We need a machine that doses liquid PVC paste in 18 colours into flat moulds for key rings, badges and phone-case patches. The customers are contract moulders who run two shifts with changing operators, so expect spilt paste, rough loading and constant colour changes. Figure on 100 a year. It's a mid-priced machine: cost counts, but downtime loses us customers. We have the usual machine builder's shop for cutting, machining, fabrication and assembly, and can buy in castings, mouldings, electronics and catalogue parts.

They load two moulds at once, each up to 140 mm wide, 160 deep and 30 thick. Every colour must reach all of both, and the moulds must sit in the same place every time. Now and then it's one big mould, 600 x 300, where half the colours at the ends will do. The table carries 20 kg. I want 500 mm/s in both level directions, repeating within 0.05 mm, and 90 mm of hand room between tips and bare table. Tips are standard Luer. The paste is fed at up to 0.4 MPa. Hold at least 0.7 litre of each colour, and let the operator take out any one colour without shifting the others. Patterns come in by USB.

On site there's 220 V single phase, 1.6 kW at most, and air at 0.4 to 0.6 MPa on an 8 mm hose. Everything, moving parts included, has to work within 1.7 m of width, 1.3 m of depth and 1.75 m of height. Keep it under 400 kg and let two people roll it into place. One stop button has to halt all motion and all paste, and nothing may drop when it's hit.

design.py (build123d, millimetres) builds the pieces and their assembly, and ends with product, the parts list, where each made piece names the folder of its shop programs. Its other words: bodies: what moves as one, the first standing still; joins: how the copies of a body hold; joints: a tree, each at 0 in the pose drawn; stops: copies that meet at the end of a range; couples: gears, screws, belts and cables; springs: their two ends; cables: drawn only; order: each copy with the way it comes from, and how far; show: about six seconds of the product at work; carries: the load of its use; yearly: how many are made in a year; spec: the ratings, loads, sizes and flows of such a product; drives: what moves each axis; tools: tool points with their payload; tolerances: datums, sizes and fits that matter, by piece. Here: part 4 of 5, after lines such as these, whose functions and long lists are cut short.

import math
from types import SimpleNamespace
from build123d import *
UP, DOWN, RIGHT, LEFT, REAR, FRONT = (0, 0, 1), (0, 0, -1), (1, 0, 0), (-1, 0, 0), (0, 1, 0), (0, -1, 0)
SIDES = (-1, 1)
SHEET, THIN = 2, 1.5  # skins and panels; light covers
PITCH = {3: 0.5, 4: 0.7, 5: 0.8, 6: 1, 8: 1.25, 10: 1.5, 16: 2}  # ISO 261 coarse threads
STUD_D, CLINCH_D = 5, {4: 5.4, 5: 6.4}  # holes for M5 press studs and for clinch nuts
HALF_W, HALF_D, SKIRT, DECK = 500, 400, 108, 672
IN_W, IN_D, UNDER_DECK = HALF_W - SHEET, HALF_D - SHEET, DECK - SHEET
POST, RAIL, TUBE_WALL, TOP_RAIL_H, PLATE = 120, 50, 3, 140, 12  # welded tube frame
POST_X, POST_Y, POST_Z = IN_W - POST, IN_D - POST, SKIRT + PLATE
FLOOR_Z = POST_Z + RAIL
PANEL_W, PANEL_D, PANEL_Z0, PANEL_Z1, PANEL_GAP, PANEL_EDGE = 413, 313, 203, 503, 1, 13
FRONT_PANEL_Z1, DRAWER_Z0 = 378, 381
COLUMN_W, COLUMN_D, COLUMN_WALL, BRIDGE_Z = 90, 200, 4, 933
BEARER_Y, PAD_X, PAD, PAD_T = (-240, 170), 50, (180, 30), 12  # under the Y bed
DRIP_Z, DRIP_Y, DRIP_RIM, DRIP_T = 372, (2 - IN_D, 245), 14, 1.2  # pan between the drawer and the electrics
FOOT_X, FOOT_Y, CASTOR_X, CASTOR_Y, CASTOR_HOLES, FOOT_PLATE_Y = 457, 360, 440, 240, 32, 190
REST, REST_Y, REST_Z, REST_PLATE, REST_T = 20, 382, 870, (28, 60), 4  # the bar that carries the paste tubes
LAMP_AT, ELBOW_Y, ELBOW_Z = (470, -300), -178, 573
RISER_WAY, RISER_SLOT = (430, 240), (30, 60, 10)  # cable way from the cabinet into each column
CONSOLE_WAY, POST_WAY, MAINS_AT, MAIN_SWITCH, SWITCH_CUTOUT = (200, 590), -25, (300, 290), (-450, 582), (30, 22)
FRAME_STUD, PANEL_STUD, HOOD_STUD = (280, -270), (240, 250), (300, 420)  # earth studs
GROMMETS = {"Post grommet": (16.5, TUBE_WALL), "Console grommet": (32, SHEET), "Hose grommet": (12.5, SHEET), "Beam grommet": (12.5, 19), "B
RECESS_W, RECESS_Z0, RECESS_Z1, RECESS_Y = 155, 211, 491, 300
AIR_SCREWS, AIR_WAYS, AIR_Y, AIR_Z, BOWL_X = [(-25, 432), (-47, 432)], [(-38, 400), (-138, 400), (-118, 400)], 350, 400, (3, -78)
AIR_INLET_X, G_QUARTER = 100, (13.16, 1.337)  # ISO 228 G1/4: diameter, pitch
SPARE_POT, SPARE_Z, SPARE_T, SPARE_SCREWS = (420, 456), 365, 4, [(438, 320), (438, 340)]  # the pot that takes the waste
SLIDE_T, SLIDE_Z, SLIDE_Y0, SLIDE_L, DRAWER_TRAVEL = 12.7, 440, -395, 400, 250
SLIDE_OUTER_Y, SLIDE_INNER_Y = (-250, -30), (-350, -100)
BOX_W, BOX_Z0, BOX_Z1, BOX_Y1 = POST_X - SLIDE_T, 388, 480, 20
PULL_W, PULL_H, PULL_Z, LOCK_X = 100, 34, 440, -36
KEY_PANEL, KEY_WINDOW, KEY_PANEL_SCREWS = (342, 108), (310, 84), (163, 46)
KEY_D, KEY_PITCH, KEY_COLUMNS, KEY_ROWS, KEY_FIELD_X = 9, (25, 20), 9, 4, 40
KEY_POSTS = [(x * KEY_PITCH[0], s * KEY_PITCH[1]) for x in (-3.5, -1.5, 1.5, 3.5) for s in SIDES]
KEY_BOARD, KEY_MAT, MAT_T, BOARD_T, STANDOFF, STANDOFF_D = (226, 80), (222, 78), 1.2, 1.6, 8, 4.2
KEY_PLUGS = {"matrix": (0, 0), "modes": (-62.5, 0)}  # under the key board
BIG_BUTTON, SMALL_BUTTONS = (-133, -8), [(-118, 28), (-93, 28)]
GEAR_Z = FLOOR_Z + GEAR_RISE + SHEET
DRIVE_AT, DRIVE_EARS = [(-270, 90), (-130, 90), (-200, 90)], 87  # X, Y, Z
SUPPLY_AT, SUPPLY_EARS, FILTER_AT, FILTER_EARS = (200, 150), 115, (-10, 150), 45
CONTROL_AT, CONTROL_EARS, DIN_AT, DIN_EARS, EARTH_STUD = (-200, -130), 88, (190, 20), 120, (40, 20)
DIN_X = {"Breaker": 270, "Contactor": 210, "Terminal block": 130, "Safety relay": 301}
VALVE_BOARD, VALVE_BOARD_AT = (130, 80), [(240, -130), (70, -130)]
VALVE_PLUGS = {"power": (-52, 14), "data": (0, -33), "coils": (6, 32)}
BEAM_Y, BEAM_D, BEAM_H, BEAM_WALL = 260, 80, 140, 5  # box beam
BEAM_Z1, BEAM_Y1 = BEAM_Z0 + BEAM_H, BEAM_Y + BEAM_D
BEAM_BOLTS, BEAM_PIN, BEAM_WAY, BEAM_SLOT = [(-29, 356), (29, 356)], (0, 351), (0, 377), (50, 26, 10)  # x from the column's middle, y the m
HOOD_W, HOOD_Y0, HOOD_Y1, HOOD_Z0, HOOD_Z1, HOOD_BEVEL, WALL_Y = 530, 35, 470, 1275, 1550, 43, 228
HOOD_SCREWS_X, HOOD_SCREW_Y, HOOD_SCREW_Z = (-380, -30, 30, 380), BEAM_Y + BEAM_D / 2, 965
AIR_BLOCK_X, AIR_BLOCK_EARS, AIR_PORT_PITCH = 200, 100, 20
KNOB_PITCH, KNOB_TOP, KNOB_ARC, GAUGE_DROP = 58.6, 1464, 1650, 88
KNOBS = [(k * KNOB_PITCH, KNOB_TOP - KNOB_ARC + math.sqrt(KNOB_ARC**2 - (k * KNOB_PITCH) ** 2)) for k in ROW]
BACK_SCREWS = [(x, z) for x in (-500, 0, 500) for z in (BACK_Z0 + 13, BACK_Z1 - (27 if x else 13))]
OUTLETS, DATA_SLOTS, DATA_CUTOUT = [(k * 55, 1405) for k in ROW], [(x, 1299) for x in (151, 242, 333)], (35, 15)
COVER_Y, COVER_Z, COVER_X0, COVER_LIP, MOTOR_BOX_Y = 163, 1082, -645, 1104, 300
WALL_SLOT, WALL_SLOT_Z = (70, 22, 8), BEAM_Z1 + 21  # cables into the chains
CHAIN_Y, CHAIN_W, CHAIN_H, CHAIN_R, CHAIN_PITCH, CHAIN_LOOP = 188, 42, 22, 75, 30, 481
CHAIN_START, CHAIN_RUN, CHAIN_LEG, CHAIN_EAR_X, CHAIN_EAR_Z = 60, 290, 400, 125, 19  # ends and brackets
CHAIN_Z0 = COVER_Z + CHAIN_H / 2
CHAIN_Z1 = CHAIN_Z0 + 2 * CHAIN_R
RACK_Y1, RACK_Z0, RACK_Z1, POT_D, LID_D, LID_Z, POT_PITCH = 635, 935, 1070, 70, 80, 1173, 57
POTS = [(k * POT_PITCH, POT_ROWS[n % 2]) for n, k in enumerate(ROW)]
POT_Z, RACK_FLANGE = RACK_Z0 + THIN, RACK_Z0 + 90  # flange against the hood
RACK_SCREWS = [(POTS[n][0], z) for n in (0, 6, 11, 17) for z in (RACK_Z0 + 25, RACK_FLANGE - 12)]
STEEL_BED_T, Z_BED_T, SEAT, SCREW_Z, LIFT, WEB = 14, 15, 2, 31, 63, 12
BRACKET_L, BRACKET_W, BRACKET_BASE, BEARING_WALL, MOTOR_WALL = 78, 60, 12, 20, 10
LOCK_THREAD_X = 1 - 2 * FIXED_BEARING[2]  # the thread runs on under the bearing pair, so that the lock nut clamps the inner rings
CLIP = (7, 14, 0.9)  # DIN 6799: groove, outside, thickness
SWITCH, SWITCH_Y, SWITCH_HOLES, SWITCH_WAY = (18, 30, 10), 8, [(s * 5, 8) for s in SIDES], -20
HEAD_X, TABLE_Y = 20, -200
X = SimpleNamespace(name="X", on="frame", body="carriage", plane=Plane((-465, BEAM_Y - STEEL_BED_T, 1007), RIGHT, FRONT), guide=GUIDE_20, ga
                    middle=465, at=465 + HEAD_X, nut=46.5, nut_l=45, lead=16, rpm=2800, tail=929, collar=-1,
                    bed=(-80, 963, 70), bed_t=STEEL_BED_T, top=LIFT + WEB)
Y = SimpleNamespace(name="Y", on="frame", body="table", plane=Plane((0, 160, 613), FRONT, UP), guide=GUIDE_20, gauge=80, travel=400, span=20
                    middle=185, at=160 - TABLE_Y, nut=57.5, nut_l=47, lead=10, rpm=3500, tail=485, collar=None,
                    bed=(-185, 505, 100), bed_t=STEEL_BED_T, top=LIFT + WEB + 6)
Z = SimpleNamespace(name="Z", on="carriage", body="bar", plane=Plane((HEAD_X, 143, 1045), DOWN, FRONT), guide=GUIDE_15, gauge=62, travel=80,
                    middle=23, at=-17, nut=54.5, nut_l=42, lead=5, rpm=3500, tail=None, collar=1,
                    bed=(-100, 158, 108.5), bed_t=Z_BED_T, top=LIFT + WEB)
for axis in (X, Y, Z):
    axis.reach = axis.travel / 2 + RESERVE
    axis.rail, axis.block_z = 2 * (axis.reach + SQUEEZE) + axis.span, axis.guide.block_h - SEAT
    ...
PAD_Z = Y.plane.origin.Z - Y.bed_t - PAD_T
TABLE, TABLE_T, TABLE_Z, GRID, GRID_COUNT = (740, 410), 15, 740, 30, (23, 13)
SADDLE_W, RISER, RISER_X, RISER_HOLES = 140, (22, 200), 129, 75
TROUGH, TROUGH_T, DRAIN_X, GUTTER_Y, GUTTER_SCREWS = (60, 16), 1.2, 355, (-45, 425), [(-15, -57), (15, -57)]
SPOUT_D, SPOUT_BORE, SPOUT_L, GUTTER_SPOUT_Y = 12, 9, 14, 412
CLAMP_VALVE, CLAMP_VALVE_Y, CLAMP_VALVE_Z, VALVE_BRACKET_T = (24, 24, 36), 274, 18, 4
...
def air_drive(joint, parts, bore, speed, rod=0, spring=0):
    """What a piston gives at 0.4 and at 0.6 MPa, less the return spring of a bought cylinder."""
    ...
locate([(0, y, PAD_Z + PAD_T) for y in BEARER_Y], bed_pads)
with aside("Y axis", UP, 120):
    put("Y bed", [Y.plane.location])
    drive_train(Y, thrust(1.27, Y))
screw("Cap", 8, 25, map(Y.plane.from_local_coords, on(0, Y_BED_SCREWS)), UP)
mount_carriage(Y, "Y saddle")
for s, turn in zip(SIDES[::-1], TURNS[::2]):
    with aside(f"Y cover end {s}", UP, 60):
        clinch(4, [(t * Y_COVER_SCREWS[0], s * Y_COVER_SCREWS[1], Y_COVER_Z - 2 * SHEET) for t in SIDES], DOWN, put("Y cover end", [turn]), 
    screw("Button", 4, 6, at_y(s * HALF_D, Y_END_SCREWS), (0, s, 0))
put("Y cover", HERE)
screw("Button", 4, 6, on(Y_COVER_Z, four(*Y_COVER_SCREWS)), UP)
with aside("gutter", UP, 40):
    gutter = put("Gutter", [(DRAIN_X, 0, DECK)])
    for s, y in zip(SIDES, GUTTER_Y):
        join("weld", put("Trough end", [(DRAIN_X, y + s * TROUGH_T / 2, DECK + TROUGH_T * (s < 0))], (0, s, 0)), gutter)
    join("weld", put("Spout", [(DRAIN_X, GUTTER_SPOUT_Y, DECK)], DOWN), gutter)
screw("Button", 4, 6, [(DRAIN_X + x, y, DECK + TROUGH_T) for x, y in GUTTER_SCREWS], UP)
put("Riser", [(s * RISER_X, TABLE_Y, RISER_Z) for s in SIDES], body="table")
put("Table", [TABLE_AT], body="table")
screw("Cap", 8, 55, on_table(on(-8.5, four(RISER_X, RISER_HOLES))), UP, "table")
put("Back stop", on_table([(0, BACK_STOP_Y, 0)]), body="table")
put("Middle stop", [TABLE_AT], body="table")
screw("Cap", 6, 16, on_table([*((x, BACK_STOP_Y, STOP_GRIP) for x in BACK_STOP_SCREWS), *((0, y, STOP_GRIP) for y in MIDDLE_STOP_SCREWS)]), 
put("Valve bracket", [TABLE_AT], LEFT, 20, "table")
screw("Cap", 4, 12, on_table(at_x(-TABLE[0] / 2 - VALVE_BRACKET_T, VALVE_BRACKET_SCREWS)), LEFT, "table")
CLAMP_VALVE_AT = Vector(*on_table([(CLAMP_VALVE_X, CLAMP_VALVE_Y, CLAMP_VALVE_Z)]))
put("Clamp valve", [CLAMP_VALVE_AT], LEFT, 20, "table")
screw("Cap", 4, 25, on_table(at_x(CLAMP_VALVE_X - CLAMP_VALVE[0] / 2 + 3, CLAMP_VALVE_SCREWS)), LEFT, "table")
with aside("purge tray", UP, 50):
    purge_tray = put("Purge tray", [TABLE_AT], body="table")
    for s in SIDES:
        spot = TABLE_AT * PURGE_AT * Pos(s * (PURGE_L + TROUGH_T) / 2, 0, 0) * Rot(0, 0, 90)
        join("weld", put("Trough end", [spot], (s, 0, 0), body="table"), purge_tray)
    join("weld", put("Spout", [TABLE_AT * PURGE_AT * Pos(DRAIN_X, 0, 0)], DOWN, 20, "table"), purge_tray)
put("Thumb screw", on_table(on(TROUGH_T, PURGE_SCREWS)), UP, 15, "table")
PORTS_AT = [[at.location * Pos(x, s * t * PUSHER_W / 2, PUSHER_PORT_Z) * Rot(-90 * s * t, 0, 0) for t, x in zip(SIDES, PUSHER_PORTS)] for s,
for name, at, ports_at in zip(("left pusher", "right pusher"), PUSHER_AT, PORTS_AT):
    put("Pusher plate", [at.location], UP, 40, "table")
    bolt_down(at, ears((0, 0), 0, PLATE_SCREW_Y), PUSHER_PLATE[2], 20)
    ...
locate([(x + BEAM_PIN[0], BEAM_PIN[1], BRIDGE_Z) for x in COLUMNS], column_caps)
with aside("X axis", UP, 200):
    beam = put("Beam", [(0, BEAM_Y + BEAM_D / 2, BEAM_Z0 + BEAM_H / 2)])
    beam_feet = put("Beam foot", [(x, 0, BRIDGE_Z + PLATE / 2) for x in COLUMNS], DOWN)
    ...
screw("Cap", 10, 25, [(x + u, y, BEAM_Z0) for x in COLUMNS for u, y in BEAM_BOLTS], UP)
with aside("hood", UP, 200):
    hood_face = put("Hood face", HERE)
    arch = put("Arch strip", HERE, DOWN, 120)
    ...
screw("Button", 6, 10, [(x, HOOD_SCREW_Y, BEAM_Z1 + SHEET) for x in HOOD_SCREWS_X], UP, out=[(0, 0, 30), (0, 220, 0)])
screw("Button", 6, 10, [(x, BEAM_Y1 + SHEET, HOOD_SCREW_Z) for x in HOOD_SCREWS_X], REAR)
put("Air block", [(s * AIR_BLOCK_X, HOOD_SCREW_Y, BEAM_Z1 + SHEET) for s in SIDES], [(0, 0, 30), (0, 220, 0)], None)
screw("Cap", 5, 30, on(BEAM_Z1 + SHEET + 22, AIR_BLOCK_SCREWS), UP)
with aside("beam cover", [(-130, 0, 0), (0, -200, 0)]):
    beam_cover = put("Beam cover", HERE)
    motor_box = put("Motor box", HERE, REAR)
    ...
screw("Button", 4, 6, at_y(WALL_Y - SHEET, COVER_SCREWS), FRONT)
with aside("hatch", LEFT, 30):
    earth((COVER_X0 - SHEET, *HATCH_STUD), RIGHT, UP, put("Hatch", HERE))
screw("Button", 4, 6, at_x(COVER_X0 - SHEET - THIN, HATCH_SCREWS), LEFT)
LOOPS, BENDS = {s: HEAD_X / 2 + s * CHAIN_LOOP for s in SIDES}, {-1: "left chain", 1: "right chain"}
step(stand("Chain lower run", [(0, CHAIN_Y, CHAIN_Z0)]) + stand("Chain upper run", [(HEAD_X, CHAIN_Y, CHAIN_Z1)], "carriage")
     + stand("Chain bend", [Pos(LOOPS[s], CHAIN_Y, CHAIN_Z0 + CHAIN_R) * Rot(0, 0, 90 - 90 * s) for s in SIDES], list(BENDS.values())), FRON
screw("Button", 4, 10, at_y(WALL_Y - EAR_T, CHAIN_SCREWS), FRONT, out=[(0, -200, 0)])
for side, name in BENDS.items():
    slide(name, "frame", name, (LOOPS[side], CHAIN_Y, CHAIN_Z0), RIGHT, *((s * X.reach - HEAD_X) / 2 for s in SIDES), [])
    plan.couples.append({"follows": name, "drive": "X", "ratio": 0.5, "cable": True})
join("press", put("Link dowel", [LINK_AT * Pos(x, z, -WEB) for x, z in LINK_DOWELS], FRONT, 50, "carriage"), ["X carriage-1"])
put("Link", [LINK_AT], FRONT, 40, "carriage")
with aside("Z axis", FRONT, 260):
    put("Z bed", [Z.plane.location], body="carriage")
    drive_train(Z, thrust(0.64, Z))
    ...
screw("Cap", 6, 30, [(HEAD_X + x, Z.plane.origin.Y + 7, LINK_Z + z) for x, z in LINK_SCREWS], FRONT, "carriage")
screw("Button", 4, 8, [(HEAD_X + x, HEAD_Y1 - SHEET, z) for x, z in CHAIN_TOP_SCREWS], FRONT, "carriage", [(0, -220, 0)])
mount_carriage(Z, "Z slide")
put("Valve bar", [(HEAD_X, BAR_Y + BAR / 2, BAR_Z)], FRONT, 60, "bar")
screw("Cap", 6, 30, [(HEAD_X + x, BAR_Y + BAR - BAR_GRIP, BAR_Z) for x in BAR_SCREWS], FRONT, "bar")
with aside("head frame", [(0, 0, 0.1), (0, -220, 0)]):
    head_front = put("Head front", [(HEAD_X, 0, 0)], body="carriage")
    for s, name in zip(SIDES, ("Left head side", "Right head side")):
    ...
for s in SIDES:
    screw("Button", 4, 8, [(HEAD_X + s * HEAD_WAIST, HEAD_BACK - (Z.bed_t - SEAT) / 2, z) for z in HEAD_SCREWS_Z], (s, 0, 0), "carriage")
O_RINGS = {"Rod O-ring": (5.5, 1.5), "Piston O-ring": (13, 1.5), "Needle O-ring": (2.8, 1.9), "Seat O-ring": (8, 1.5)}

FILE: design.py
for n, x in enumerate(STATIONS, 1):
    lift, valve = f"slide {n}", f"needle {n}"

    def at(y=0, z=0, u=0):
        return [(x + u, y, VALVE_Z + z)]

    with aside(f"station {n}", FRONT, 140):
        put("Holder", at(), body="bar")
        put("Mini rail", aimed(at(HOLDER_Y, MINI_RAIL_Z), FRONT, UP), FRONT, 40, "bar")
        screw("Cap", 3, 8, [p for s in SIDES for p in at(HOLDER_Y - MINI_GRIP, MINI_RAIL_Z + s * MINI_HOLES)], FRONT, "bar")
        put("Mini block", aimed(at(HOLDER_Y, MINI_BLOCK_Z), FRONT, UP), DOWN, 60, lift)
        put("Slider", at(), FRONT, 60, lift)
        screw("Cap", 3, 8, [p for u, z in four(*MINI_BLOCK_HOLES) for p in at(SLIDER_Y - SLIDER_T, MINI_BLOCK_Z + z, u)], FRONT, lift)
        put("Thin nut", at(CYLINDER_Y, LUG_Z[1]), FRONT, 40, lift)
        put("Cylinder nut", at(CYLINDER_Y, ARM_Z - CYLINDER_NUT[1]), FRONT, 40, "bar")
        cylinder = step(stand("Lift cylinder", at(CYLINDER_Y, CYLINDER_Z), "bar") + stand("Lift rod", at(CYLINDER_Y, CYLINDER_Z), lift), UP, 30)
        put("Flow control", at(CYLINDER_Y, CYLINDER_Z + CYLINDER_L), UP, 10, "bar")
    with aside(f"valve {n}", [(0, 0, RING_Z[1] - TIP_Z + 0.5), (0, -60, 0)]):
        piston = put("Piston", at(), body=valve)
        needle = put("Needle", at(), DOWN, 15, valve)
        join("glue", needle, piston)  # retaining compound
        for name, z in zip(O_RINGS, RING_GROOVES):
            put(name, at(0, z + 1), DOWN if z < PISTON_Z[1] else UP, 45, valve)
        barrel = put("Barrel", at(), DOWN, 75, lift)
        with aside(f"fluid body {n}", DOWN, 35):
            put("Fluid body", at(), body=lift)
            put("Needle O-ring", at(0, GLAND_Z + GLAND[1] / 2), UP, 25, lift)
            put("Needle guide", at(), UP, 25, lift)
        screw("Set", 4, 4, at(-NOSE_FLAT - 4, NOSE_SCREW_Z), FRONT, lift)
        put("Seat O-ring", at(0, SEAT_GLAND[1] / 2), DOWN, 12, lift)
        valve_seat = put("Valve seat", at(), DOWN, 12, lift)
        put("Valve spring", at(0, PISTON_Z[3]), UP, 20, lift)
        put("Valve cap", at(), UP, 12, lift)
        put("Thin nut", at(0, BARREL_Z1 + CAP_H), UP, 5, lift)
        stroke_screw = screw("Cap", 4, 16, at(0, PISTON_Z[4] + NEEDLE_LIFT + 16), UP, lift)
        put("Air elbow", aimed(at(-BARREL_FLATS[0] / 2, AIR_PORT_Z), FRONT, RIGHT), FRONT, 15, lift)
        put("Paste fitting", aimed(at(BODY_FLATS[0] / 2, INLET_Z), REAR, RIGHT), REAR, 15, lift)
        join("press", put("Tip", at(), DOWN, 15, lift), valve_seat)  # twisted by hand onto its Luer cone, which holds 25 N against 5 N of paste
    screw("Set", 5, 6, at(-BODY_R - 6, sum(RING_Z) / 2), FRONT, lift)
    slide(lift, "bar", lift, *at(SLIDER_Y, MINI_BLOCK_Z), UP, -STROKE, 0, [cylinder, cylinder])
    slide(valve, lift, valve, *at(0, PISTON_Z[2]), UP, 0, NEEDLE_LIFT, [needle + valve_seat, piston + stroke_screw])
    air_drive(lift, cylinder, 10, 200, spring=7)
    air_drive(valve, barrel + piston, PISTON_BORE, 100, ROD_BORE)
screw("Set", 5, 12, [(x, BAR_Y + BAR_GROOVE[0], BAR_Z - BAR / 2 + BAR_GROOVE[2] - 12) for x in STATIONS], DOWN, "bar")
with aside("head cover", FRONT, 220):  # after the head is piped
    earth((HEAD_X + HEAD_COVER_STUD[0], HEAD_Y0 + THIN, HEAD_COVER_STUD[1]), REAR, UP, put("Head cover", [(HEAD_X, 0, 0)], body="carriage"), "carriage")
for s in SIDES:
    screw("Button", 4, 6, at_x(HEAD_X + s * (HEAD_W + THIN), LAP_SCREWS), (s, 0, 0), "carriage")

# 8. Regulators, gauges, outlets and pots
KNOB_AT, GAUGE_AT = (aimed([(x, HOOD_Y0, z - drop) for x, z in KNOBS], FRONT, RIGHT) for drop in (0, GAUGE_DROP))
for s, spot in zip(SIDES, (KNOB_AT[0], KNOB_AT[-1])):
    put("Regulator", [spot], [(0, 60, 0), (-s * 40, 0, 30), (0, 440, 0)], None)
put("Regulator", KNOB_AT[1:-1], REAR, 500)
put("Regulator nut", KNOB_AT, FRONT, 50)
step(stand("Gauge", GAUGE_AT) + stand("Gauge dial", GAUGE_AT), FRONT, 50)
put("Gauge clamp", GAUGE_AT[1:-1], REAR, 500)
for s, spot in zip(SIDES, (GAUGE_AT[0], GAUGE_AT[-1])):
    put("Gauge clamp", [spot], [(0, 60, 0), (-s * 50, 0, 0), (0, 440, 0)], None)
OUTLET_AT = aimed(at_y(HOOD_Y1 + THIN, OUTLETS), REAR, LEFT)
with aside("back plate", REAR, 50):
    back_plate = put("Back plate", HERE)
    join("snap", put("Data socket", aimed(at_y(HOOD_Y1 + THIN, DATA_SLOTS), REAR, LEFT), REAR, 30), back_plate)
    step(stand("Outlet", OUTLET_AT) + stand("Outlet sleeve", OUTLET_AT), REAR, 30)
    put("Outlet nut", aimed(at_y(HOOD_Y1, OUTLETS), FRONT), FRONT, 30)
screw("Button", 4, 6, at_y(HOOD_Y1 + THIN, BACK_SCREWS), REAR)
with aside("rack", REAR, 40):
    rack = put("Rack", HERE)
    join("weld", put("Rack top", HERE), rack)
    for s in SIDES:
        join("weld", put("Rack end", [(s * (HOOD_W - THIN / 2), 0, 0)], (s, 0, 0)), rack + ["Rack top-1"])
screw("Button", 5, 8, at_y(HOOD_Y1 + THIN, RACK_SCREWS), REAR)
for row in (1, 0):
    with aside(f"pots {row}", UP, RACK_Z1 - POT_Z + POT_SPOUT + 5):
        pots = put("Pot", on(POT_Z, POTS[row::2]))
        put("Pot lid", on(LID_Z, POTS[row::2]), UP, 40)
    join("rests", pots, rack)

# 9. Consoles, panels, air unit, drawer and lamp
join("glue", put("Name plate", HERE, FRONT, 140), front_skin)
for s, big in zip(SIDES, ("Stop button", "Start button")):
    slope = console(s)
    normal, flat = slope.z_dir, slope.location * Pos(0, 0, THIN / 2) * Rot(0, 180 * (s < 0), 0)

    def on_slope(spots, z, turn=Location()):
        return [slope.location * Pos(s * x, y, z) * turn for x, y in spots]

    key_posts, over = [(KEY_FIELD_X + x, y) for x, y in KEY_POSTS], Rot(180, 0, 0)
    with aside(f"console {big}", normal, 80):
        key_panel = put("Key panel", [flat])
        join("press", put("Board standoff", on_slope(key_posts, THIN, over), normal, 15), key_panel)
        put("Key mat", on_slope([(KEY_FIELD_X, 0)], 0), -normal, 20)
        put("Key board", on_slope([(KEY_FIELD_X, 0)], THIN - STANDOFF - BOARD_T, Rot(0, 0, 180 * (s < 0))), -normal, 20)
        screw("Button", 3, 6, [spot.position for spot in on_slope(key_posts, THIN - STANDOFF - BOARD_T)], -normal)
        for name, nut, spots in ((big, "Button nut 22", [BIG_BUTTON]), ("Mode button", "Button nut 16", SMALL_BUTTONS)):
            put(name, on_slope(spots, THIN), normal, 50)
            put(nut, on_slope(spots, 0, over), -normal, 50)
    screw("Button", 4, 6, [spot.position for spot in on_slope(four(*KEY_PANEL_SCREWS), THIN)], normal)
put("Side elbow", [Plane((HALF_W, ELBOW_Y, ELBOW_Z), REAR, RIGHT).location], RIGHT, 20)
for s in SIDES:
    spot = aimed([(s * POST_X, SLIDE_Y0, SLIDE_Z)], (-s, 0, 0), REAR)
    step(stand("Slide channel", spot) + stand("Slide runner", spot, "drawer"), FRONT, 420)
    screw("Button", 4, 6, [(s * (POST_X - 1.5), y, SLIDE_Z) for y in SLIDE_OUTER_Y], (-s, 0, 0), out=[(-s * 30, 0, 0), (0, -420, 0)])
with aside("drawer", FRONT, 440):
    drawer = put("Drawer box", HERE, body="drawer")
    drawer_front = put("Drawer front", HERE, FRONT, body="drawer")
    join("weld", drawer, drawer_front + put("Drawer back", HERE, REAR, body="drawer"))
    join("snap", put("Drawer pull", aimed([(0, -HALF_D, PULL_Z)], FRONT, RIGHT), FRONT, 30, "drawer"), drawer_front)
for s in SIDES:
    screw("Button", 4, 8, [(s * (BOX_W - THIN), y, SLIDE_Z) for y in SLIDE_INNER_Y], (-s, 0, 0), "drawer", [(0, 0, 52), (0, 100, 0), (s * 170, 0, 0)])
    with aside(f"side panel {s}", (s, 0, 0), 60):
        earth((s * IN_W, s * PANEL_STUD[0], PANEL_STUD[1]), (-s, 0, 0), UP, put("Side panel", [Pos(s * IN_W, 0, 0) * Rot(0, 0, s * 90)]))
    screw("Button", 4, 8, at_x(s * HALF_W, panel_screws(PANEL_D)), (s, 0, 0))
slide("drawer", "frame", "drawer", (0, -IN_D, SLIDE_Z), FRONT, 0, DRAWER_TRAVEL, [drawer_front + posts[2:3], ["Slide runner-1", "Slide channel-1"]])
with aside("front panel", FRONT, 60):
    earth((PANEL_STUD[0], -IN_D, PANEL_STUD[1]), REAR, UP, put("Front panel", [(0, -IN_D, 0)]))
screw("Button", 4, 8, at_y(-HALF_D, panel_screws(PANEL_W, FRONT_PANEL_Z1)), FRONT)
with aside("rear panel", REAR, 140):
    join("weld", put("Rear panel", [(0, HALF_D, 0)]), put("Air recess", HERE, FRONT))
    put("Hose grommet", aimed(at_y(RECESS_Y, AIR_WAYS), REAR), FRONT, 20)
    clinch(5, at_y(RECESS_Y, AIR_SCREWS), FRONT, ["Air recess-1"])
    earth((PANEL_STUD[0], IN_D, PANEL_STUD[1]), FRONT, UP, ["Rear panel-1"])
    step(stand("Air unit", HERE) + stand("Air bowl", [(x, AIR_Y, AIR_Z - 36) for x in BOWL_X]) + stand("Air gauge", aimed([(BOWL_X[0] - 12, AIR_Y + 33, AIR_Z - 12)], REAR))
         + stand("Air inlet sleeve", aimed([(42, AIR_Y, AIR_Z)], RIGHT)), REAR, 120)
    screw("Button", 5, 8, at_y(RECESS_Y + SHEET + 3, AIR_SCREWS), REAR)
    put("Inlet elbow", aimed([(AIR_INLET_X, AIR_Y, AIR_Z)], RIGHT, UP), [(11, 0, 0), (0, 80, 0)], None)
screw("Button", 4, 8, at_y(HALF_D, panel_screws(PANEL_W)), REAR)
pot_bracket = put("Pot bracket", HERE, REAR)
screw("Button", 4, 10, at_y(HALF_D + SPARE_T, SPARE_SCREWS), REAR)
waste_pot = put("Pot", on(SPARE_Z - LID_Z + POT_Z, [SPARE_POT]), [(0, 0, 290), (0, 120, 0)], None)
join("press", put("Blanking plug", on(SPARE_Z - LID_Z + POT_Z - POT_SPOUT, [SPARE_POT]), DOWN, 20), waste_pot)
join("rests", put("Spare lid", on(SPARE_Z, [SPARE_POT]), UP, 40), pot_bracket)
LAMP_HEAD = aimed([(LAMP_AT[0] + LAMP_LINE[-1][0], LAMP_AT[1], DECK + LAMP_LINE[-1][1])], LAMP_AIM)
step(stand("Lamp neck", on(DECK, [LAMP_AT])) + stand("Lamp head", LAMP_HEAD) + stand("Lamp ring", [LAMP_HEAD[0] * Pos(0, 0, 20)]), UP, 40)


# ---------------------------------------------------------------- Cables and tubes
BLACK, GREY, ORANGE, EARTH = "black rubber", "grey plastic", "#e07818 plastic", "#58a028 plastic"
CLEAR_TUBE, WHITE_TUBE, AIR_TUBE = "#dfe2e4 plastic", "#e8ecf4 plastic", "#4a90d8 plastic"
TUBE_D, HOSE_D, DRAIN_D, MAINS_D, POWER_D, SIGNAL_D, COILS_D, DATA_D, LEAD_D = 4, 8, 15, 7, 6.5, 6, 7.5, 4.5, 3.5
LOOM_Z, RISER_LINE, CONSOLE_LOOM_Z = GEAR_Z + 165, POST_X + RAIL + 10, PAD_Z + 14  # under the drip pan; between the side rails; over the bearers
DROP_Y = DRIP_Y[1] + 38  # behind the drip pan
cables = []


def via(body, spot, way):
    return [[body, tuple(Vector(spot)), tuple(Vector(way).normalized())]]


def run(d, *corners, body="frame"):
    """Straight runs, rounded at each corner with a radius of three diameters."""
    corners = [Vector(c) for c in corners]
    ways = [(b - a).normalized() for a, b in zip(corners, corners[1:])]
    points = via(body, corners[0], ways[0])
    for corner, a, b in zip(corners[1:], ways, ways[1:]):
        back = 3.1 * d * math.tan(math.radians(a.get_angle(b)) / 2)
        points += via(body, corner - a * back, a) + via(body, corner + b * back, b)
    return points + via(body, corners[-1], ways[-1])


def cable(d, finish, points):
    cables.append({"d": d, "finish": finish, "through": points})


def wire(d, finish, *corners, body="frame"):
    cable(d, finish, run(d, *corners, body=body))


def terminal(centre, height, dx=0, dy=0):
    return Vector(centre[0] + dx, centre[1] + dy, GEAR_Z + height)


def rise(spot, z):
    return [spot, (spot.X, spot.Y, z)]


def jumper(d, finish, a, b, body="frame"):
    z = max(a.Z, b.Z) + 4.5 * d
    wire(d, finish, *rise(a, z), *rise(b, z)[::-1], body=body)


def din(name, dx, dy):
    return terminal((DIN_X[name], DIN_AT[1]), DIN_H[name], dx, dy)


def drive_plug(axis, name):
    return terminal(DRIVE_AT["XYZ".index(axis.name)], DRIVE_H, *DRIVE_PLUGS[name])


def controller(k, row=1):
    return terminal(CONTROL_AT, CONTROL_H, 14 * k, 42 * row)


def board_plug(k, name):
    return terminal(VALVE_BOARD_AT[k], BOARD_Z + BOARD_T - GEAR_Z, *VALVE_PLUGS[name])


def column_way(side, lane):
    """Up between the side rails, through the deck and the column, towards the beam's foot; the last point lies below it, and its x and y are also given, for the way on up."""
    u, v = 9 * (lane // 2 - 2) * side, 9 * (lane % 2 - 0.5)
    low, high = (side * (RISER_LINE - 7 * (lane // 6)), RISER_WAY[1] + 8.5 * (lane % 6 - 2.5)), (side * (COLUMNS[1] + BEAM_WAY[0]) + u, BEAM_WAY[1] + v)
    return [(*low, LOOM_Z), (*low, DECK + 40), (*high, BRIDGE_Z - 60)], high


def into_chain(d, side, lane, across_chain, *corners):
    """From the cabinet over the beam and through one chain, as far as the head."""
    climb, high = column_way(side, lane)
    x, y, middle = side * (18 + across_chain), CHAIN_Y + across_chain, CHAIN_Z0 + CHAIN_R
    points = run(d, *corners, *climb, (*high, WALL_SLOT_Z + 30), (x, high[1] - 20, WALL_SLOT_Z + 30), (x, BEAM_Y, WALL_SLOT_Z + 4), (x, y, CHAIN_Z0), (side * CHAIN_START, y, CHAIN_Z0))
    for a in map(math.radians, range(0, 181, 45)):
        points += via(BENDS[side], (LOOPS[side] + side * CHAIN_R * math.sin(a), y, middle - CHAIN_R * math.cos(a)), (side * math.cos(a), 0, math.sin(a)))
    return points, (HEAD_X + side * CHAIN_START, y, CHAIN_Z1)


# Mains and 24 V on the electrical plate
INLET = Vector(*MAINS_AT, FLOOR_Z + 22)
jumper(LEAD_D, EARTH, INLET + (6, 0, 0), din("Terminal block", 30, 16))
for sheet, beside in (("Hatch-1", "Motor box-1"), ("Head cover-1", "Left head side-1")):  # a loose cover is linked to the stud beside it
    jumper(LEAD_D, EARTH, plan.lugs.pop(sheet), plan.lugs[beside], "carriage" if "Head" in sheet else "frame")
for k, (sheet, lug) in enumerate(plan.lugs.items()):
    bar, z = din("Terminal block", 8 * k - 32, 0), GEAR_Z + 70
    if "panel" in sheet:
        jumper(LEAD_D, EARTH, bar, lug)
    elif "Hood" in sheet:
        climb, high = column_way(1, 1)
        wire(LEAD_D, EARTH, *rise(bar, LOOM_Z), *climb, (*high, HOOD_SCREW_Z), (lug.X + 60, lug.Y, HOOD_SCREW_Z), lug + (30, 0, 0), lug)
    elif "Motor box" in sheet:
        (climb, high), gap, z = column_way(-1, 8), -IN_W - 14, lug.Z + 30
        wire(LEAD_D, EARTH, *rise(bar, LOOM_Z), *climb, (*high, z), (gap, high[1], z), (gap, lug.Y - 15, z), *rise(lug, z)[::-1])
    elif "head" in sheet:
        points, end = into_chain(LEAD_D, -1, 7, -13, *rise(bar, LOOM_Z))
        cable(LEAD_D, EARTH, points + run(LEAD_D, end, (end[0] + 25, *end[1:]), *rise(lug, lug.Z + 35)[::-1], body="carriage"))
    else:
        wire(LEAD_D, EARTH, *rise(bar, z), *rise(lug - (0, 20, 0), z)[::-1], lug)
jumper(MAINS_D, BLACK, din("Breaker", 0, -30), terminal(FILTER_AT, FILTER_H, 26, -12))
jumper(MAINS_D, BLACK, terminal(FILTER_AT, FILTER_H, -26, -12), din("Contactor", 0, 28))
jumper(MAINS_D, BLACK, terminal(FILTER_AT, FILTER_H, -26, 12), terminal(SUPPLY_AT, SUPPLY_H, 95, 30))
jumper(SIGNAL_D, GREY, terminal(SUPPLY_AT, SUPPLY_H, 95, -30), din("Terminal block", 15, 16))
jumper(LEAD_D, GREY, din("Terminal block", 30, -16), din("Safety relay", -6, -8))
jumper(LEAD_D, GREY, din("Safety relay", -6, 10), din("Contactor", -14, -10))
jumper(LEAD_D, GREY, din("Terminal block", 10, -16), din("Contactor", 14, 28))
jumper(LEAD_D, GREY, din("Terminal block", -30, -16), controller(4.5))
jumper(LEAD_D, GREY, din("Contactor", -14, 10), din("Safety relay", -6, 22))
jumper(LEAD_D, GREY, din("Safety relay", 6, -10), controller(2.5, -1))
for k, axis in enumerate((X, Y, Z)):
    jumper(MAINS_D, BLACK, din("Contactor", 14 * (k - 1), -28), drive_plug(axis, "mains"))
    jumper(SIGNAL_D, GREY, controller(k - 1), drive_plug(axis, "control"))
for k in range(2):
    jumper(LEAD_D, GREY, din("Safety relay", 6 - 12 * k, 20 * k - 40), board_plug(k, "power"))
    jumper(LEAD_D, GREY, controller(3.5 + k, -1), board_plug(k, "data"))
jumper(LEAD_D, GREY, din("Contactor", 0, -18), drive_plug(Z, "brake"))


# Motors, encoders, and home and limit switches
def motor_plug(axis, k):
    return axis.plane.from_local_coords((motor_plugs(MOTOR_L if axis.tail else BRAKE_MOTOR_L)[k], MOTOR_PLUG_Y, SCREW_Z))


def switch_lead(axis, k, way=SWITCH_WAY - 1.5):
    return [axis.plane.from_local_coords((axis.switches[k], y, SWITCH[2] / 2)) for y in (SWITCH_Y - SWITCH[1] / 2, way)]


for k, (d, finish, name) in enumerate(((POWER_D, ORANGE, "motor"), (SIGNAL_D, GREY, "encoder"))):
    (climb, high), plug, gap, y, z = column_way(-1, k), motor_plug(X, k), -IN_W - 19 + 9 * k, MOTOR_BOX_Y - 14 - 9 * k, COVER_Z - 10
    wire(d, finish, *rise(drive_plug(X, name), LOOM_Z), *climb, (*high, z), (gap, high[1], z), (gap, y, z), (plug.X, y, z), *rise(plug, z)[::-1])
    plug, x = motor_plug(Y, k), RECESS_W + 15 + 10 * k
    wire(d, finish, *rise(drive_plug(Y, name), LOOM_Z), (x, DROP_Y - 10, LOOM_Z), (x, plug.Y, RECESS_Z1), (x, plug.Y, plug.Z), plug)
    (points, end), plug, y = into_chain(d, -1, 3 + k, 3 + 7.5 * k, *rise(drive_plug(Z, name), LOOM_Z)), motor_plug(Z, k), HEAD_BACK - 3 * k
    cable(d, finish, points + run(d, end, (HEAD_X - 20, *end[1:]), (HEAD_X + 25, y, end[2]), (plug.X + 50, y, end[2]), plug + (50, 0, 0), plug, body="carriage"))
for k, s in enumerate(SIDES):
    (climb, high), (tail, bend), gap = column_way(s, 2 + 6 * k), switch_lead(X, k), s * (IN_W + 14)
    wire(LEAD_D, BLACK, *rise(controller(-4.5 + k / 2), LOOM_Z), *climb, (*high, bend.Z), (gap, high[1], bend.Z), (gap, HOOD_SCREW_Y, bend.Z), (bend.X, HOOD_SCREW_Y, bend.Z), bend, tail)
    (tail, bend), z = switch_lead(Y, k), PAD_Z - RAIL - 10 - 5 * k
    drop = Vector(bend.X - 5 * k, DROP_Y, z)
    wire(LEAD_D, BLACK, *rise(controller(2.5 + k / 2), LOOM_Z), *rise(drop, LOOM_Z)[::-1], *rise(bend, z)[::-1], tail)
    (points, end), (tail, bend) = into_chain(LEAD_D, -1, 5 + k, -4 - 4.5 * k, *rise(controller(-3 + k / 2), LOOM_Z)), switch_lead(Z, k, -BRACKET_W / 2 - 5 - 4.5 * k)
    cable(LEAD_D, BLACK, points + run(LEAD_D, end, (bend.X + 15, *end[1:]), (bend.X - 5, bend.Y, end[2]), (bend.X, bend.Y, HEAD_STEP), bend, tail, body="carriage"))

# The three sockets in the back plate: patterns from a computer, from a memory stick, and a teach pendant
for k, ((x, z), lane) in enumerate(zip(DATA_SLOTS, (4, 6, 7))):
    climb, high = column_way(1, lane)
    wire(DATA_D, GREY, *rise(controller(k - 4.5, -1), LOOM_Z), *climb, (*high, COVER_LIP + 100), (x, high[1], z), (x, HOOD_Y1 + THIN - 24, z))

# Consoles and lamp
for k, s in enumerate(SIDES):
    slope = console(s)

    def under(spot, depth):
        return slope.from_local_coords((s * spot[0], spot[1], -depth))

    def to_cabinet(u, end, z=CONSOLE_WAY[1]):
        x = s * CONSOLE_WAY[0] + u
        return [(x, -HALF_D - 26, z), (x, -IN_D + 60, z), (x, BEARER_Y[0] - 50, CONSOLE_LOOM_Z), (x, DROP_Y, CONSOLE_LOOM_Z),
                (x, DROP_Y, LOOM_Z + 10), *rise(end, LOOM_Z + 10)[::-1]]

    matrix, modes = ((KEY_FIELD_X + x, y) for x, y in KEY_PLUGS.values())
    board = STANDOFF - THIN + BOARD_T
    wire(SIGNAL_D, GREY, under(matrix, board), under(matrix, 62), *to_cabinet(5 * s, controller(s, -1)))
    wire(LEAD_D, BLACK, under(BIG_BUTTON, 39), under(BIG_BUTTON, 56), *to_cabinet(-5 * s, din("Safety relay", 6, 30 + 10 * s)))
    for spot in SMALL_BUTTONS:
        wire(LEAD_D, BLACK, under(spot, 27), under(spot, 44), under(modes, 44), under(modes, board))
    if s < 0:
        for u, end in ((-4, INLET), (4, din("Breaker", 0, 30))):
            y, z = MAIN_SWITCH[0] - 1.5 * u, MAIN_SWITCH[1]
            wire(MAINS_D, BLACK, (24 - HALF_W, y, z), (u - CONSOLE_WAY[0], y, z), *to_cabinet(u, end, z)[1:])
y = -POST_Y - POST / 2 - POST_WAY
wire(LEAD_D, BLACK, (*LAMP_AT, DECK - 12), (LAMP_AT[0], y, CONSOLE_WAY[1]), (POST_X - 40, y, CONSOLE_WAY[1]), *to_cabinet(15, din("Terminal block", -15, -16))[2:])


# Air and coil cables to the head
def air_port(k, y):
    x, z = AIR_WAYS[k]
    return [(x, AIR_Y - 30, z), (x, y, z)]


def manifold_port(k, x, z):
    return Vector(HEAD_X + x, HEAD_Y1 - SHEET - PORT_OUT, MANIFOLDS[k][1] + z)


def to_manifold(d, lane, across_chain, plug, *corners):
    points, end = into_chain(d, 1, lane, across_chain, *corners)
    y = HEAD_BACK - 4
    return points + run(d, end, (HEAD_X + 25, *end[1:]), (HEAD_X - 25, y, end[2]), (plug.X, y, plug.Z), plug, body="carriage")


cable(HOSE_D, AIR_TUBE, to_manifold(HOSE_D, 2, -10, manifold_port(0, -MANIFOLD_EARS, PORT_RISE), *air_port(1, DROP_Y - 15), (POST_X - 80, DROP_Y - 15, LOOM_Z)))
a, b = (manifold_port(k, MANIFOLD_EARS, PORT_RISE) for k in range(2))
wire(SIGNAL_D, AIR_TUBE, a, a - (0, 24, 0), b - (0, 24, 0), b, body="carriage")
for k in range(2):
    cable(COILS_D, GREY, to_manifold(COILS_D, 3 + 2 * k, 10 * k, manifold_port(k, -MANIFOLD_EARS, -PORT_RISE), *rise(board_plug(k, "coils"), LOOM_Z)))

# Oil-free air to the regulators, and on to the gauges, outlets and pots
(climb, high), z, inner, outer = column_way(1, 0), BEAM_Z1 + SHEET + 11, AIR_BLOCK_X - AIR_BLOCK_EARS - 7, AIR_BLOCK_X + AIR_BLOCK_EARS + 7
wire(HOSE_D, AIR_TUBE, *air_port(0, DROP_Y - 25), (POST_X - 80, DROP_Y - 25, LOOM_Z), *climb, (*high, z), (outer + 50, HOOD_SCREW_Y, z), (outer, HOOD_SCREW_Y, z))
wire(HOSE_D, AIR_TUBE, (inner, HOOD_SCREW_Y, z), (-inner, HOOD_SCREW_Y, z))
AIR_PORTS = [s * AIR_BLOCK_X + k * AIR_PORT_PITCH for s in SIDES for k in range(-4, 5)]
for (x, z), port, (outlet_x, outlet_z), (pot_x, pot_y) in zip(KNOBS, AIR_PORTS, OUTLETS, POTS):
    feed, out, tap_off = (Vector(x + u, HOOD_Y0 + 55, z + v) for u, v in REGULATOR_PORTS)
    wire(TUBE_D, AIR_TUBE, (port, HOOD_SCREW_Y, BEAM_Z1 + SHEET + 32), (port, HOOD_SCREW_Y, HOOD_Z0), feed + (0, 60, 0), feed)
    wire(TUBE_D, CLEAR_TUBE, tap_off, tap_off + (0, 20, 0), (x, tap_off.Y + 20, z - GAUGE_DROP), (x, HOOD_Y0 + 38, z - GAUGE_DROP))
    cable(TUBE_D, CLEAR_TUBE, via("frame", out, REAR) + via("frame", ((out.X + outlet_x) / 2, BEAM_Y1, HOOD_Z0 - 25), REAR)  # slack, to take the back plate off
          + via("frame", (outlet_x, HOOD_Y1 + THIN - 20, outlet_z), REAR))
    cable(TUBE_D, CLEAR_TUBE, via("frame", (outlet_x, HOOD_Y1 + THIN + OUTLET_REACH, outlet_z - OUTLET_DROP), DOWN)
          + via("frame", (pot_x - 22, pot_y, LID_Z + 105), DOWN) + via("frame", (pot_x, pot_y, LID_Z + LID_H + 12), DOWN))

# Paste tubes hang in slack loops and slide over the tube rest; behind the head they are tied in one gland, which stays between the columns, and fan out under the bar
BUNDLE = [(4.2 * (i + j / 2), 3.64 * j) for j in range(-2, 3) for i in range(-2, 3) if 0 < max(abs(i), abs(j), abs(i + j)) < 3]
for n, (x, (u, v)) in enumerate(zip(STATIONS, sorted(BUNDLE)), 1):
    (pot_x, pot_y), out, low = POTS[n - 1], x - HEAD_X, DECK - 65 - 22 * (n % 4)
    over, behind_tray = 0.8 * out, HALF_D + 60
    points = via("frame", (pot_x, pot_y, POT_Z - POT_SPOUT), DOWN) + via("frame", ((pot_x + over) / 2, (pot_y + behind_tray) / 2, low), (over - pot_x, -100, 0))
    points += via("frame", (over, behind_tray, TABLE_Z + 30), UP) + via("frame", (over, REST_Y, REST_Z + (REST + TUBE_D) / 2 + 0.5), FRONT)
    for dy in (42, -9):
        points += via("carriage", (HEAD_X + u, GATHER_Y + SHEET + dy, GATHER_Z + v), FRONT)
    points += via("carriage", (HEAD_X + 0.45 * out, SAG_Y, SAG_Z), (out, -70, 0)) + via(f"slide {n}", (x, HOLDER_Y + 12, VALVE_Z + INLET_Z - 10), (0, -2, 1))
    cable(TUBE_D, CLEAR_TUBE, points + via(f"slide {n}", Vector(x, 0, VALVE_Z) + PASTE_MOUTH, FRONT))

# Waste runs from the gutter into the pot on the back of the cabinet
cable(DRAIN_D, CLEAR_TUBE, via("frame", (DRAIN_X, GUTTER_SPOUT_Y, DECK - SPOUT_L), DOWN) + via("frame", (*SPARE_POT, SPARE_Z + LID_H + 12), DOWN))

# Two bundles of eighteen tubes leave the head's sides, swing round to its front and fan out to the stations
BUNDLE_LINES = {1: [((285, 105, 1112), (7, -5, -3)), ((315, 45, 1088), (0, -5, -1)), ((270, 0, 1082), LEFT)],
                -1: [((-310, 95, 1078), (-7, -4, -4)), ((-355, 45, 1042), (0, -5, -1)), ((-300, 0, 1048), (4, 0, 1))]}
for n, x in enumerate(STATIONS, 1):
    s = 1 if x > HEAD_X else -1
    line = [((s * (HEAD_W + dx), *GLAND_AT), (s, 0, 0)) for dx in (-11, 42)] + BUNDLE_LINES[s]
    for k in range(2):
        u, v = BUNDLE[2 * ((n - 1) % 9) + k]
        points = via("carriage", manifold_port(k, SOLENOIDS[n - 1], PORT_RISE), FRONT)
        points += via("carriage", manifold_port(k, SOLENOIDS[n - 1] + s * 20, PORT_RISE) - (0, 30, 0), (s * 3, -2, 0))
        for spot, way in line:
            section = Plane(Vector(spot) + (HEAD_X, 0, 0), Vector(way).cross(Vector(UP)), way)
            points += via("carriage", section.from_local_coords((u, v, 0)), way)
        top = Vector(x, 0, VALVE_Z) + LIFT_MOUTH
        points += via("carriage", (x + s * 30, 4 + u, top.Z + 40 - v), (-s, 0, 0))
        if k:
            points += via(f"slide {n}", (x, AIR_MOUTH[1], top.Z - 10), DOWN) + via(f"slide {n}", Vector(x, 0, VALVE_Z) + AIR_MOUTH, DOWN)
        cable(TUBE_D, WHITE_TUBE, points if k else points + via("bar", top, DOWN))

# Air for the mould clamps: out at the side elbow, in a slack loop to the table, and under it to the toggle valve and the pushers
x, below = HALF_W + 16, TABLE_Z - TABLE_T - 6


def to_valve(k):
    """From a lane across the table, behind the risers, to one port under the valve."""
    port = CLAMP_VALVE_AT + (*CLAMP_PORTS[k], -CLAMP_VALVE[2] / 2 - CLAMP_PORT_L)
    y, z = TABLE_Y + RISER[1] / 2 + 35 - 6 * k, below - 6 * (port.Y > CLAMP_VALVE_AT.Y)
    return [(port.X, y, below), (port.X, port.Y, z), port]


wire(TUBE_D, AIR_TUBE, *air_port(2, RISER_WAY[1] + 25), (POST_X - 60, BOX_Y1 + 80, AIR_Z), (POST_X - 60, BOX_Y1 + 80, PANEL_Z1 + 15), (POST_X, ELBOW_Y, ELBOW_Z), (HALF_W - 10, ELBOW_Y, ELBOW_Z))
cable(TUBE_D, CLEAR_TUBE, via("frame", (x, ELBOW_Y, ELBOW_Z - 24), DOWN) + via("frame", (x, ELBOW_Y - 10, 400), REAR) + via("frame", (x - 4, ELBOW_Y + 50, ELBOW_Z + 40), UP)
      + via("frame", (HALF_W - 25, ELBOW_Y + 55, DECK + 18), LEFT) + run(TUBE_D, (TABLE[0] / 2, TABLE_Y + 40, below), (TABLE[0] / 2 - 60, TABLE_Y + 40, below),
                                                                      (TABLE[0] / 2 - 120, to_valve(0)[0][1], below), *to_valve(0), body="table"))
for k, port in enumerate(map(Plane, sum(PORTS_AT, [])), 1):
    mouth, near = (port.from_local_coords((-reach, 0, 4.5)) for reach in (16, 45))
    hole = (GRID * round(near.X / GRID), TABLE_Y + GRID * round((near.Y - TABLE_Y) / GRID))
    wire(TUBE_D, CLEAR_TUBE, mouth, (*hole, mouth.Z), (*hole, below - 12), (hole[0], to_valve(k)[0][1], below - 12 * (hole[0] < 0)), *to_valve(k), body="table")


# ---------------------------------------------------------------- The product
WHITE, BLUE = "#dddcd2 paint", "#2f74d4 paint"
TUBE, SKIN, ALLOY, STAINLESS = "mild steel S235", "steel DC01", "aluminium 6061-T6", "stainless steel 304"


def thread(male, d, pitch, start, end):
    return {"male": male, "d": d, "pitch": pitch, "from": tuple(start), "to": tuple(end)}


def axial(male, d, pitch, z0, z1):
    return [thread(male, d, pitch, (0, 0, z0), (0, 0, z1))]


def tapped(m, spots, z0, z1):
    return [thread(False, m, PITCH[m], (*p, z0), (*p, z1)) for p in spots]


def fine(male, size):
    return axial(male, size[0], FINE_PITCH, *size[1:])


def made(material, finish, *names, **more):
    return {name: {"folder": name.lower().replace(" ", "_"), "material": material, "finish": finish, **more} for name in names}


def unit(name, material, finish, grams, threads=(), **more):
    return {"bought": name, "material": material, "finish": finish, "grams": grams, **({"threads": threads} if threads else {}), **more}


def panel_nut(name, d, pitch, height, finish="nickel"):
    return unit(name, "brass", finish, round(0.0045 * d * d * height, 1), axial(False, d, pitch, 0, height))


def dowel_holes(spots):
    return {"features": [{"at": spot, "position": DOWEL_POSITION} for spot in spots]}


def guide_name(axis):
    return f"linear guide HGR{axis.guide.w} with HGH{axis.guide.w}CA blocks"


def screw_name(axis):
    return f"ball screw 16 x {axis.lead}, class C5, with preloaded DIN 69051 flange nut"


SERVO = "AC servo motor 400 W, 1.27 N m, 3500 rpm, 60 mm flange, 17-bit encoder"
BRAKE_SERVO = "AC servo motor 200 W, 0.64 N m, 3500 rpm, 60 mm flange, 17-bit encoder, 24 V brake"
LIFT_CYLINDER, PUSHER = "air cylinder 10 x 25, spring return, with rubber cushions", "air cylinder 16 x 20, double acting, on a slotted foot, with two flow controls"
AIR_UNIT, LAMP = "filter-regulator-lubricator G1/4 with gauge and slide valve", "gooseneck LED lamp 24 V 5 W"
GAUGE, OUTLET, POT = "panel pressure gauge 40 mm, 0 to 1 MPa", "bulkhead elbow with slide shut-off valve, 4 mm", "pressure cartridge 800 ml, 0.6 MPa, with 4 mm fitting"
CHAINS = "pair of cable chains 16 x 33, R75, with end brackets"
LID_THREAD = axial(False, POT_D, 3, 0, POT_L - LID_Z + POT_Z)

pieces = {
    **made(TUBE, WHITE, "Post", "Cross rail", "Side rail", "Top rail", "Bearer", "Bed pad", "Column", "Column cap", "Tube rest", "Rest plate", "Beam", "Beam foot", "X bed", "Pot bracket"),
    **made(TUBE, WHITE, "Foot plate", threads=tapped(16, [(FOOT_X, FOOT_Y)], 0, PLATE)),
    **made(SKIN, WHITE, "Floor pan", "Drip pan", "Left skin", "Right skin", "Front skin", "Rear skin", "Deck", "Well side", "Well end", "Apron", "Bay shelf", "Bay cheek", "Y cover", "Y cover end",
           "Left hood side", "Right hood side", "Hood face", "Arch strip", "Arch plate", "Hood wall", "Hood back", "Back plate"),
    **made(SKIN, BLUE, "Name plate", "Side panel", "Front panel", "Rear panel", "Air recess", "Drawer box", "Drawer back", "Drawer front", "Beam cover", "Motor box", "Motor box end",
           "Hatch", "Rack", "Rack top", "Rack end", "Head tray", "Head cover", "Head front", "Left head side", "Right head side"),
    **made(STAINLESS, "stainless steel", "Key panel", "Purge tray", "Gutter", "Trough end", "Spout"),
    **made(TUBE, "blackened steel", "Y bed", "Bearing cap"),
    **made(TUBE, "nickel", "Middle stop", "Back stop"),
    **made(TUBE, "zinc steel", "Pusher plate", "Valve bracket"),
    **made(ALLOY, "aluminium", "Motor bracket", "Tail block", "Nut housing", "Z bed", "X carriage", "Z slide", "Link", "Table", "Pusher jaw", "Valve bar", "Holder"),
    **made(ALLOY, "aluminium", "Slider", threads=tapped(4, [(0, CYLINDER_Y)], *LUG_Z)),
    **made(ALLOY, "black anodised aluminium", "Y saddle", "Riser"),
    **made(ALLOY, "aluminium", "Fluid body", threads=fine(False, SEAT_THREAD)),
    **made(ALLOY, "black anodised aluminium", "Barrel", threads=fine(False, CAP_THREAD)),
    **made(ALLOY, "aluminium", "Valve cap", threads=fine(True, CAP_THREAD) + tapped(4, [(0, 0)], SPRING_SEAT[1], BARREL_Z1 + CAP_H)),
    **made("brass C360", "nickel", "Valve seat", threads=fine(True, SEAT_THREAD)),
    **made("stainless steel 303", "stainless steel", "Piston", "Needle"),
    **made("PTFE", "white plastic", "Needle guide"),
    **made(STAINLESS, "stainless steel", "Valve spring"),
    **made("galvanised steel DX51D", "zinc steel", "Electrical plate", "Tube bracket"),
    **made("silicone", "#e8e8e4 plastic", "Key mat"),
    **made("FR4", "green", "Key board", "Valve board"),
    **plan.screws,
    "Thin nut": {"bought": "ISO4035 M4"},
    "Foot nut": {"bought": "ISO4032 M16"},
    "E-clip": {"bought": f"DIN6799 {CLIP[0]}"},
    "Washer M6": {"bought": "ISO7089 M6"},
    "Thumb screw": unit("knurled thumb screw DIN 653 M6 x 12", "stainless steel", "stainless steel", 20, axial(True, 6, 1, 0, -12)),
    "Dowel": unit("locating pin DIN 6321 B 10 x 10, round, hardened", "steel", "steel", 8),
    "Diamond pin": unit("locating pin DIN 6321 C 10 x 10, diamond, hardened", "steel", "steel", 6),
    "Link dowel": {"bought": "ISO2338 8x32"},
    "Board standoff": {"bought": "STANDOFF M3x8"},
    **{f"Clinch nut M{m}": {"bought": f"CLINCH M{m}"} for m in CLINCH_D},
    "Earth stud": {"bought": "STUD M5x12"},
    "Weld stud": unit("weld stud ISO 13918 PT M5 x 10", "mild steel S235", "copper", 1.5, axial(True, 5, 0.8, 2, 10)),
    "Earth nut": {"bought": "ISO4032 M5"},
    "Earth lock washer": unit("serrated lock washer DIN 6798 A 5.3", "steel", "zinc steel", 0.3),
    "Earth lug": unit("crimp ring lug M5, 1.5 mm2", "copper", "tin", 1.2),
    **{name: {"bought": f"grommet for a {hole} hole, {wall} wall", "material": "rubber", "finish": "black rubber"} for name, (hole, wall) in GROMMETS.items()},
    **{name: {"bought": f"oval grommet for a {w} x {h} slot, {SHEET} wall", "material": "rubber", "finish": "black rubber"}
       for name, (w, h, _) in (("Deck grommet", RISER_SLOT), ("Wall grommet", WALL_SLOT))},
    "Plate standoff": {"bought": "STANDOFF M6x12"},
    **{name: {"bought": f"ORING {bore}x{cord}", "material": "rubber FKM"} for name, (bore, cord) in O_RINGS.items()},
    "Bearing 6000 outer ring": {"bought": "BEARING 6000"},
    "Bearing 6000 inner ring": {"bought": "BEARING 6000"},
    "Bearing 7001 outer ring": unit("angular contact ball bearing 7001, 12 x 28 x 8, matched for light preload", "steel", "steel", 14),
    "Bearing 7001 inner ring": unit("angular contact ball bearing 7001, 12 x 28 x 8, matched for light preload", "steel", "steel", 8),
    **{f"{a.name} rail": unit(guide_name(a), "steel", "steel", round(a.rail * (2.21 if a.tail else 1.45))) for a in (X, Y, Z)},
    **{f"Guide block {a.guide.w}": unit(guide_name(a), "steel", "steel", g, tapped(a.guide.m, a.block_holes, a.guide.block_h, a.guide.block_h - a.guide.tapped)) for a, g in ((X, 300), (Z, 180))},
    **{f"{a.name} ball screw": unit(screw_name(a), "steel", "steel", round(1.35 * a.screw_end + 35), [thread(True, 12, 1, (LOCK_THREAD_X, 0, 0), (-30, 0, 0))]) for a in (X, Y, Z)},
    "Ball nut 1616": unit(screw_name(X), "steel", "steel", 190),
    "Ball nut 1610": unit(screw_name(Y), "steel", "steel", 200),
    "Ball nut 1605": unit(screw_name(Z), "steel", "steel", 180),
    "Lock nut": unit("bearing lock nut M12 x 1 with set screw", "steel", "blackened steel", 14, [thread(False, 12, 1, (-16, 0, 0), (-28, 0, 0))]),
    "Coupling": unit("double-disc clamp coupling 30 x 34, 14 to 10 mm, 6 N m", "aluminium", "aluminium", 55),

    "Servo motor": unit(SERVO, "aluminium", "black paint", 1000),
    "Servo motor rotor": unit(SERVO, "steel", "steel", 300),
    "Brake motor": unit(BRAKE_SERVO, "aluminium", "black paint", 1100),
    "Brake motor rotor": unit(BRAKE_SERVO, "steel", "steel", 250),
    "Buffer": unit("urethane stop ring 16 x 28 x 10, 90 Shore A, bonded to a steel washer", "polyurethane", "#d8a020 plastic", 13),
    "Stop collar": unit("one-piece clamp collar 16 x 34 x 13 with M5 screw", "steel", "blackened steel", 66),
    **{name: unit("inductive proximity switch 24 V, NPN normally closed, 5 mm", "plastic", "black plastic", 25) for name in ("Home switch", "Limit switch")},
    "Chain bend": unit(CHAINS, "PA6", "black plastic", 300),
    "Chain lower run": unit(CHAINS, "PA6", "black plastic", 100),
    "Chain upper run": unit(CHAINS, "PA6", "black plastic", 100, [thread(False, 4, 0.7, (x, HEAD_Y1 - CHAIN_Y, z - CHAIN_Z1), (x, HEAD_Y1 + EAR_T - CHAIN_Y, z - CHAIN_Z1))
                                                                   for x, z in CHAIN_TOP_SCREWS]),
    "Mini rail": unit("miniature linear guide MGN9 with MGN9C block", "stainless steel", "steel", 21),
    "Mini block": unit("miniature linear guide MGN9 with MGN9C block", "stainless steel", "steel", 16, tapped(3, four(*MINI_BLOCK_HOLES[::-1]), 10, 7)),
    "Lift cylinder": unit(LIFT_CYLINDER, "stainless steel", "chrome", 22, axial(True, 8, 1, 0, -CYLINDER_NOSE) + axial(False, 5, 0.8, CYLINDER_L, CYLINDER_L - 5)),
    "Cylinder nut": panel_nut("nose nut M8 x 1", 8, 1, CYLINDER_NUT[1]),
    "Flow control": unit("two-way flow control M5, 4 mm tube, with gasket", "PBT", "#3a3a3a plastic", 7, axial(True, 5, 0.8, 0, -PORT_THREAD)),
    "Lift rod": unit(LIFT_CYLINDER, "stainless steel", "chrome", 7, axial(True, 4, 0.7, LUG_Z[0] - CYLINDER_Z, LUG_Z[0] - CYLINDER_Z + 12)),
    "Paste fitting": unit("push-in fitting M5, 4 mm tube, with gasket", "stainless steel", "stainless steel", 4, axial(True, 5, 0.8, 0, -PORT_THREAD)),
    "Air elbow": unit("push-in swivel elbow M5, 4 mm tube, with gasket", "PBT", "#3a3a3a plastic", 4, axial(True, 5, 0.8, 0, -PORT_THREAD)),
    "Tip": unit("Luer dispensing tip, 0.6 bore", "PP", "#303034 plastic", 0.3),
    "Manifold": unit("valve manifold, eighteen 3/2 solenoid valves 24 V 1 W", "aluminium", "aluminium", 880),
    "Tube gland": unit("conduit gland M28 x 1.5", "PA6", "white plastic", 12, axial(True, 28, 1.5, 0, -9)),
    "Gland nut": unit("lock nut M28 x 1.5", "PA6", "white plastic", 3, axial(False, 28, 1.5, 0, 5)),
    "Regulator": unit("panel air regulator 0.05 to 0.4 MPa with 4 mm fittings", "aluminium", "#33363a plastic", 160, axial(True, 30, 1.5, -SHEET, 8)),
    "Regulator nut": unit("regulator panel nut M30 x 1.5", "acetal", "#2438b8 plastic", 4, axial(False, 30, 1.5, 0, 7)),
    "Gauge": unit(GAUGE, "steel", "chrome", 55, axial(True, 10, 1, -22, -38)),
    "Gauge dial": unit(GAUGE, "aluminium", "#f2f0fa paint", 3),
    "Gauge clamp": unit("gauge U-clamp with nut M10 x 1", "steel", "zinc steel", 14, axial(False, 10, 1, -24, -30)),
    "Outlet": unit(OUTLET, "brass", "nickel", 48, axial(True, 12, 1, 0, -20)),
    "Outlet sleeve": unit(OUTLET, "aluminium", "#2a86e0 paint", 14),
    "Outlet nut": panel_nut("bulkhead nut M12 x 1", 12, 1, 4),
    "Pot": unit(POT, "PP", "#e6e6f0 plastic", 135, axial(True, POT_D, 3, LID_Z - POT_Z, POT_L)),
    "Pot lid": unit("cartridge lid with seal and 4 mm fitting, amber", "PA6", "#c8862c plastic", 55, LID_THREAD),
    "Spare lid": unit("cartridge lid with 12 mm hose nipple and vent, natural", "PA6", "white plastic", 55, LID_THREAD),
    "Blanking plug": unit("blanking plug for a 4 mm push-in fitting", "PP", "white plastic", 0.4),
    "Air block": unit("air distribution block, nine 4 mm outlets", "aluminium", "aluminium", 290),
    "Air unit": unit(AIR_UNIT, "aluminium", "#202226 paint", 620, [thread(False, *G_QUARTER, (AIR_INLET_X, AIR_Y, AIR_Z), (AIR_INLET_X - 12, AIR_Y, AIR_Z))]),
    "Inlet elbow": unit("push-in swivel elbow G1/4, 8 mm tube, with gasket", "PBT", "black plastic", 22, axial(True, *G_QUARTER, 0, -9)),
    "Air bowl": unit(AIR_UNIT, "PC", "#b8bab4 plastic", 70),
    "Air gauge": unit(AIR_UNIT, "steel", "white paint", 45),
    "Air inlet sleeve": unit(AIR_UNIT, "aluminium", "#2a86e0 paint", 20),
    "Side elbow": unit("bulkhead push-in elbow M12 x 1, 4 mm tube", "PBT", "black plastic", 18, axial(True, 12, 1, 0, -10)),
    "Clamp valve": unit("5/2 toggle air valve, 4 mm fittings", "aluminium", "black paint", 90),
    "Pusher": unit(PUSHER, "aluminium", "aluminium", 110),
    "Pusher rod": unit(PUSHER, "stainless steel", "chrome", 22, [thread(True, 5, 0.8, (JAW_X, 0, 0), (JAW_X + 8, 0, 0))]),
    "Pusher port": unit(PUSHER, "PBT", "black plastic", 5),
    "Foot": unit("levelling foot M16, 80 mm", "steel", "chrome", 420, axial(True, 16, 2, 63, 135)),
    "Foot pad": unit("levelling foot M16, 80 mm", "PA6", "#e06a28 plastic", 35),
    "Castor": unit("swivel castor 75 mm, 150 kg", "steel", "zinc steel", 480),
    "Wheel": unit("swivel castor 75 mm, 150 kg", "PA6", "#deddc4 plastic", 130),
    "Slide channel": unit(f"ball drawer slide 45 x 400, {DRAWER_TRAVEL} mm travel, with hold-in detent", "steel", "zinc steel", 270),
    "Slide runner": unit(f"ball drawer slide 45 x 400, {DRAWER_TRAVEL} mm travel, with hold-in detent", "steel", "zinc steel", 170, tapped(4, [(y - SLIDE_Y0, 0) for y in SLIDE_INNER_Y], SLIDE_T, 4.5)),
    "Drawer pull": unit("snap-in recessed pull 109 x 42 with lock barrel", "ABS", "#e4e2ea plastic", 40),
    "Lamp neck": unit(LAMP, "steel", "black rubber", 450, axial(True, 12, 1, 0, -12)),
    "Lamp head": unit(LAMP, "aluminium", "white paint", 110),
    "Lamp ring": unit(LAMP, "aluminium", "black paint", 30),
    "Weld nut": unit("weld nut DIN 929 M12 x 1", "mild steel S235", WHITE, 14, axial(False, 12, 1, 0, 10)),
    "Stop button": unit("emergency stop button 22 mm, latching, two NC contacts 24 V 3 A", "PA6", "#d01c30 plastic", 45, axial(True, 22, 1, 0, -14)),
    "Start button": unit("push button 22 mm, NO contact 24 V 3 A", "PA6", "#38c89c plastic", 30, axial(True, 22, 1, 0, -14)),
    "Mode button": unit("push button 16 mm, NO contact 24 V 1 A", "stainless steel", "#606060 paint", 14, axial(True, 16, 1, 0, -12)),
    "Button nut 22": panel_nut("panel nut M22 x 1", 22, 1, 4),
    "Button nut 16": panel_nut("panel nut M16 x 1", 16, 1, 3),
    "Servo drive": unit("servo drive 220 V 400 W, 2.8 A, 8.4 A peak, with brake output", "aluminium", "#303438 plastic", 900),
    "Power supply": unit("enclosed power supply 220 V to 24 V 14.6 A 350 W", "aluminium", "aluminium", 760),
    "Line filter": unit("mains filter 250 V 10 A", "steel", "nickel", 220),
    "Controller": unit("three-axis motion controller 24 V 10 W with three USB ports", "steel", "black paint", 550),
    "DIN rail": unit("DIN rail 35 x 7.5", "steel", "zinc steel", 85),
    "Breaker": unit("circuit breaker, two poles, 230 V C10", "PA6", "#e4e4e0 plastic", 220),
    "Contactor": unit("contactor, three poles, one NO and one NC auxiliary, 230 V 12 A, 24 V coil", "PA6", "#505458 plastic", 350),
    "Safety relay": unit("two-channel safety relay 24 V 6 A, 22.5 mm, two prompt and two delayed contacts, set to 0.3 s", "PA6", "#e0c020 plastic", 200),
    "Terminal block": unit("DIN terminal row with 24 V fuse terminals and ten earth points", "PA6", "#a0a4a8 plastic", 140),
    "Main switch": unit("two-pole mains rocker switch 250 V 16 A, snap-in 30 x 22", "PA6", "black plastic", 14),
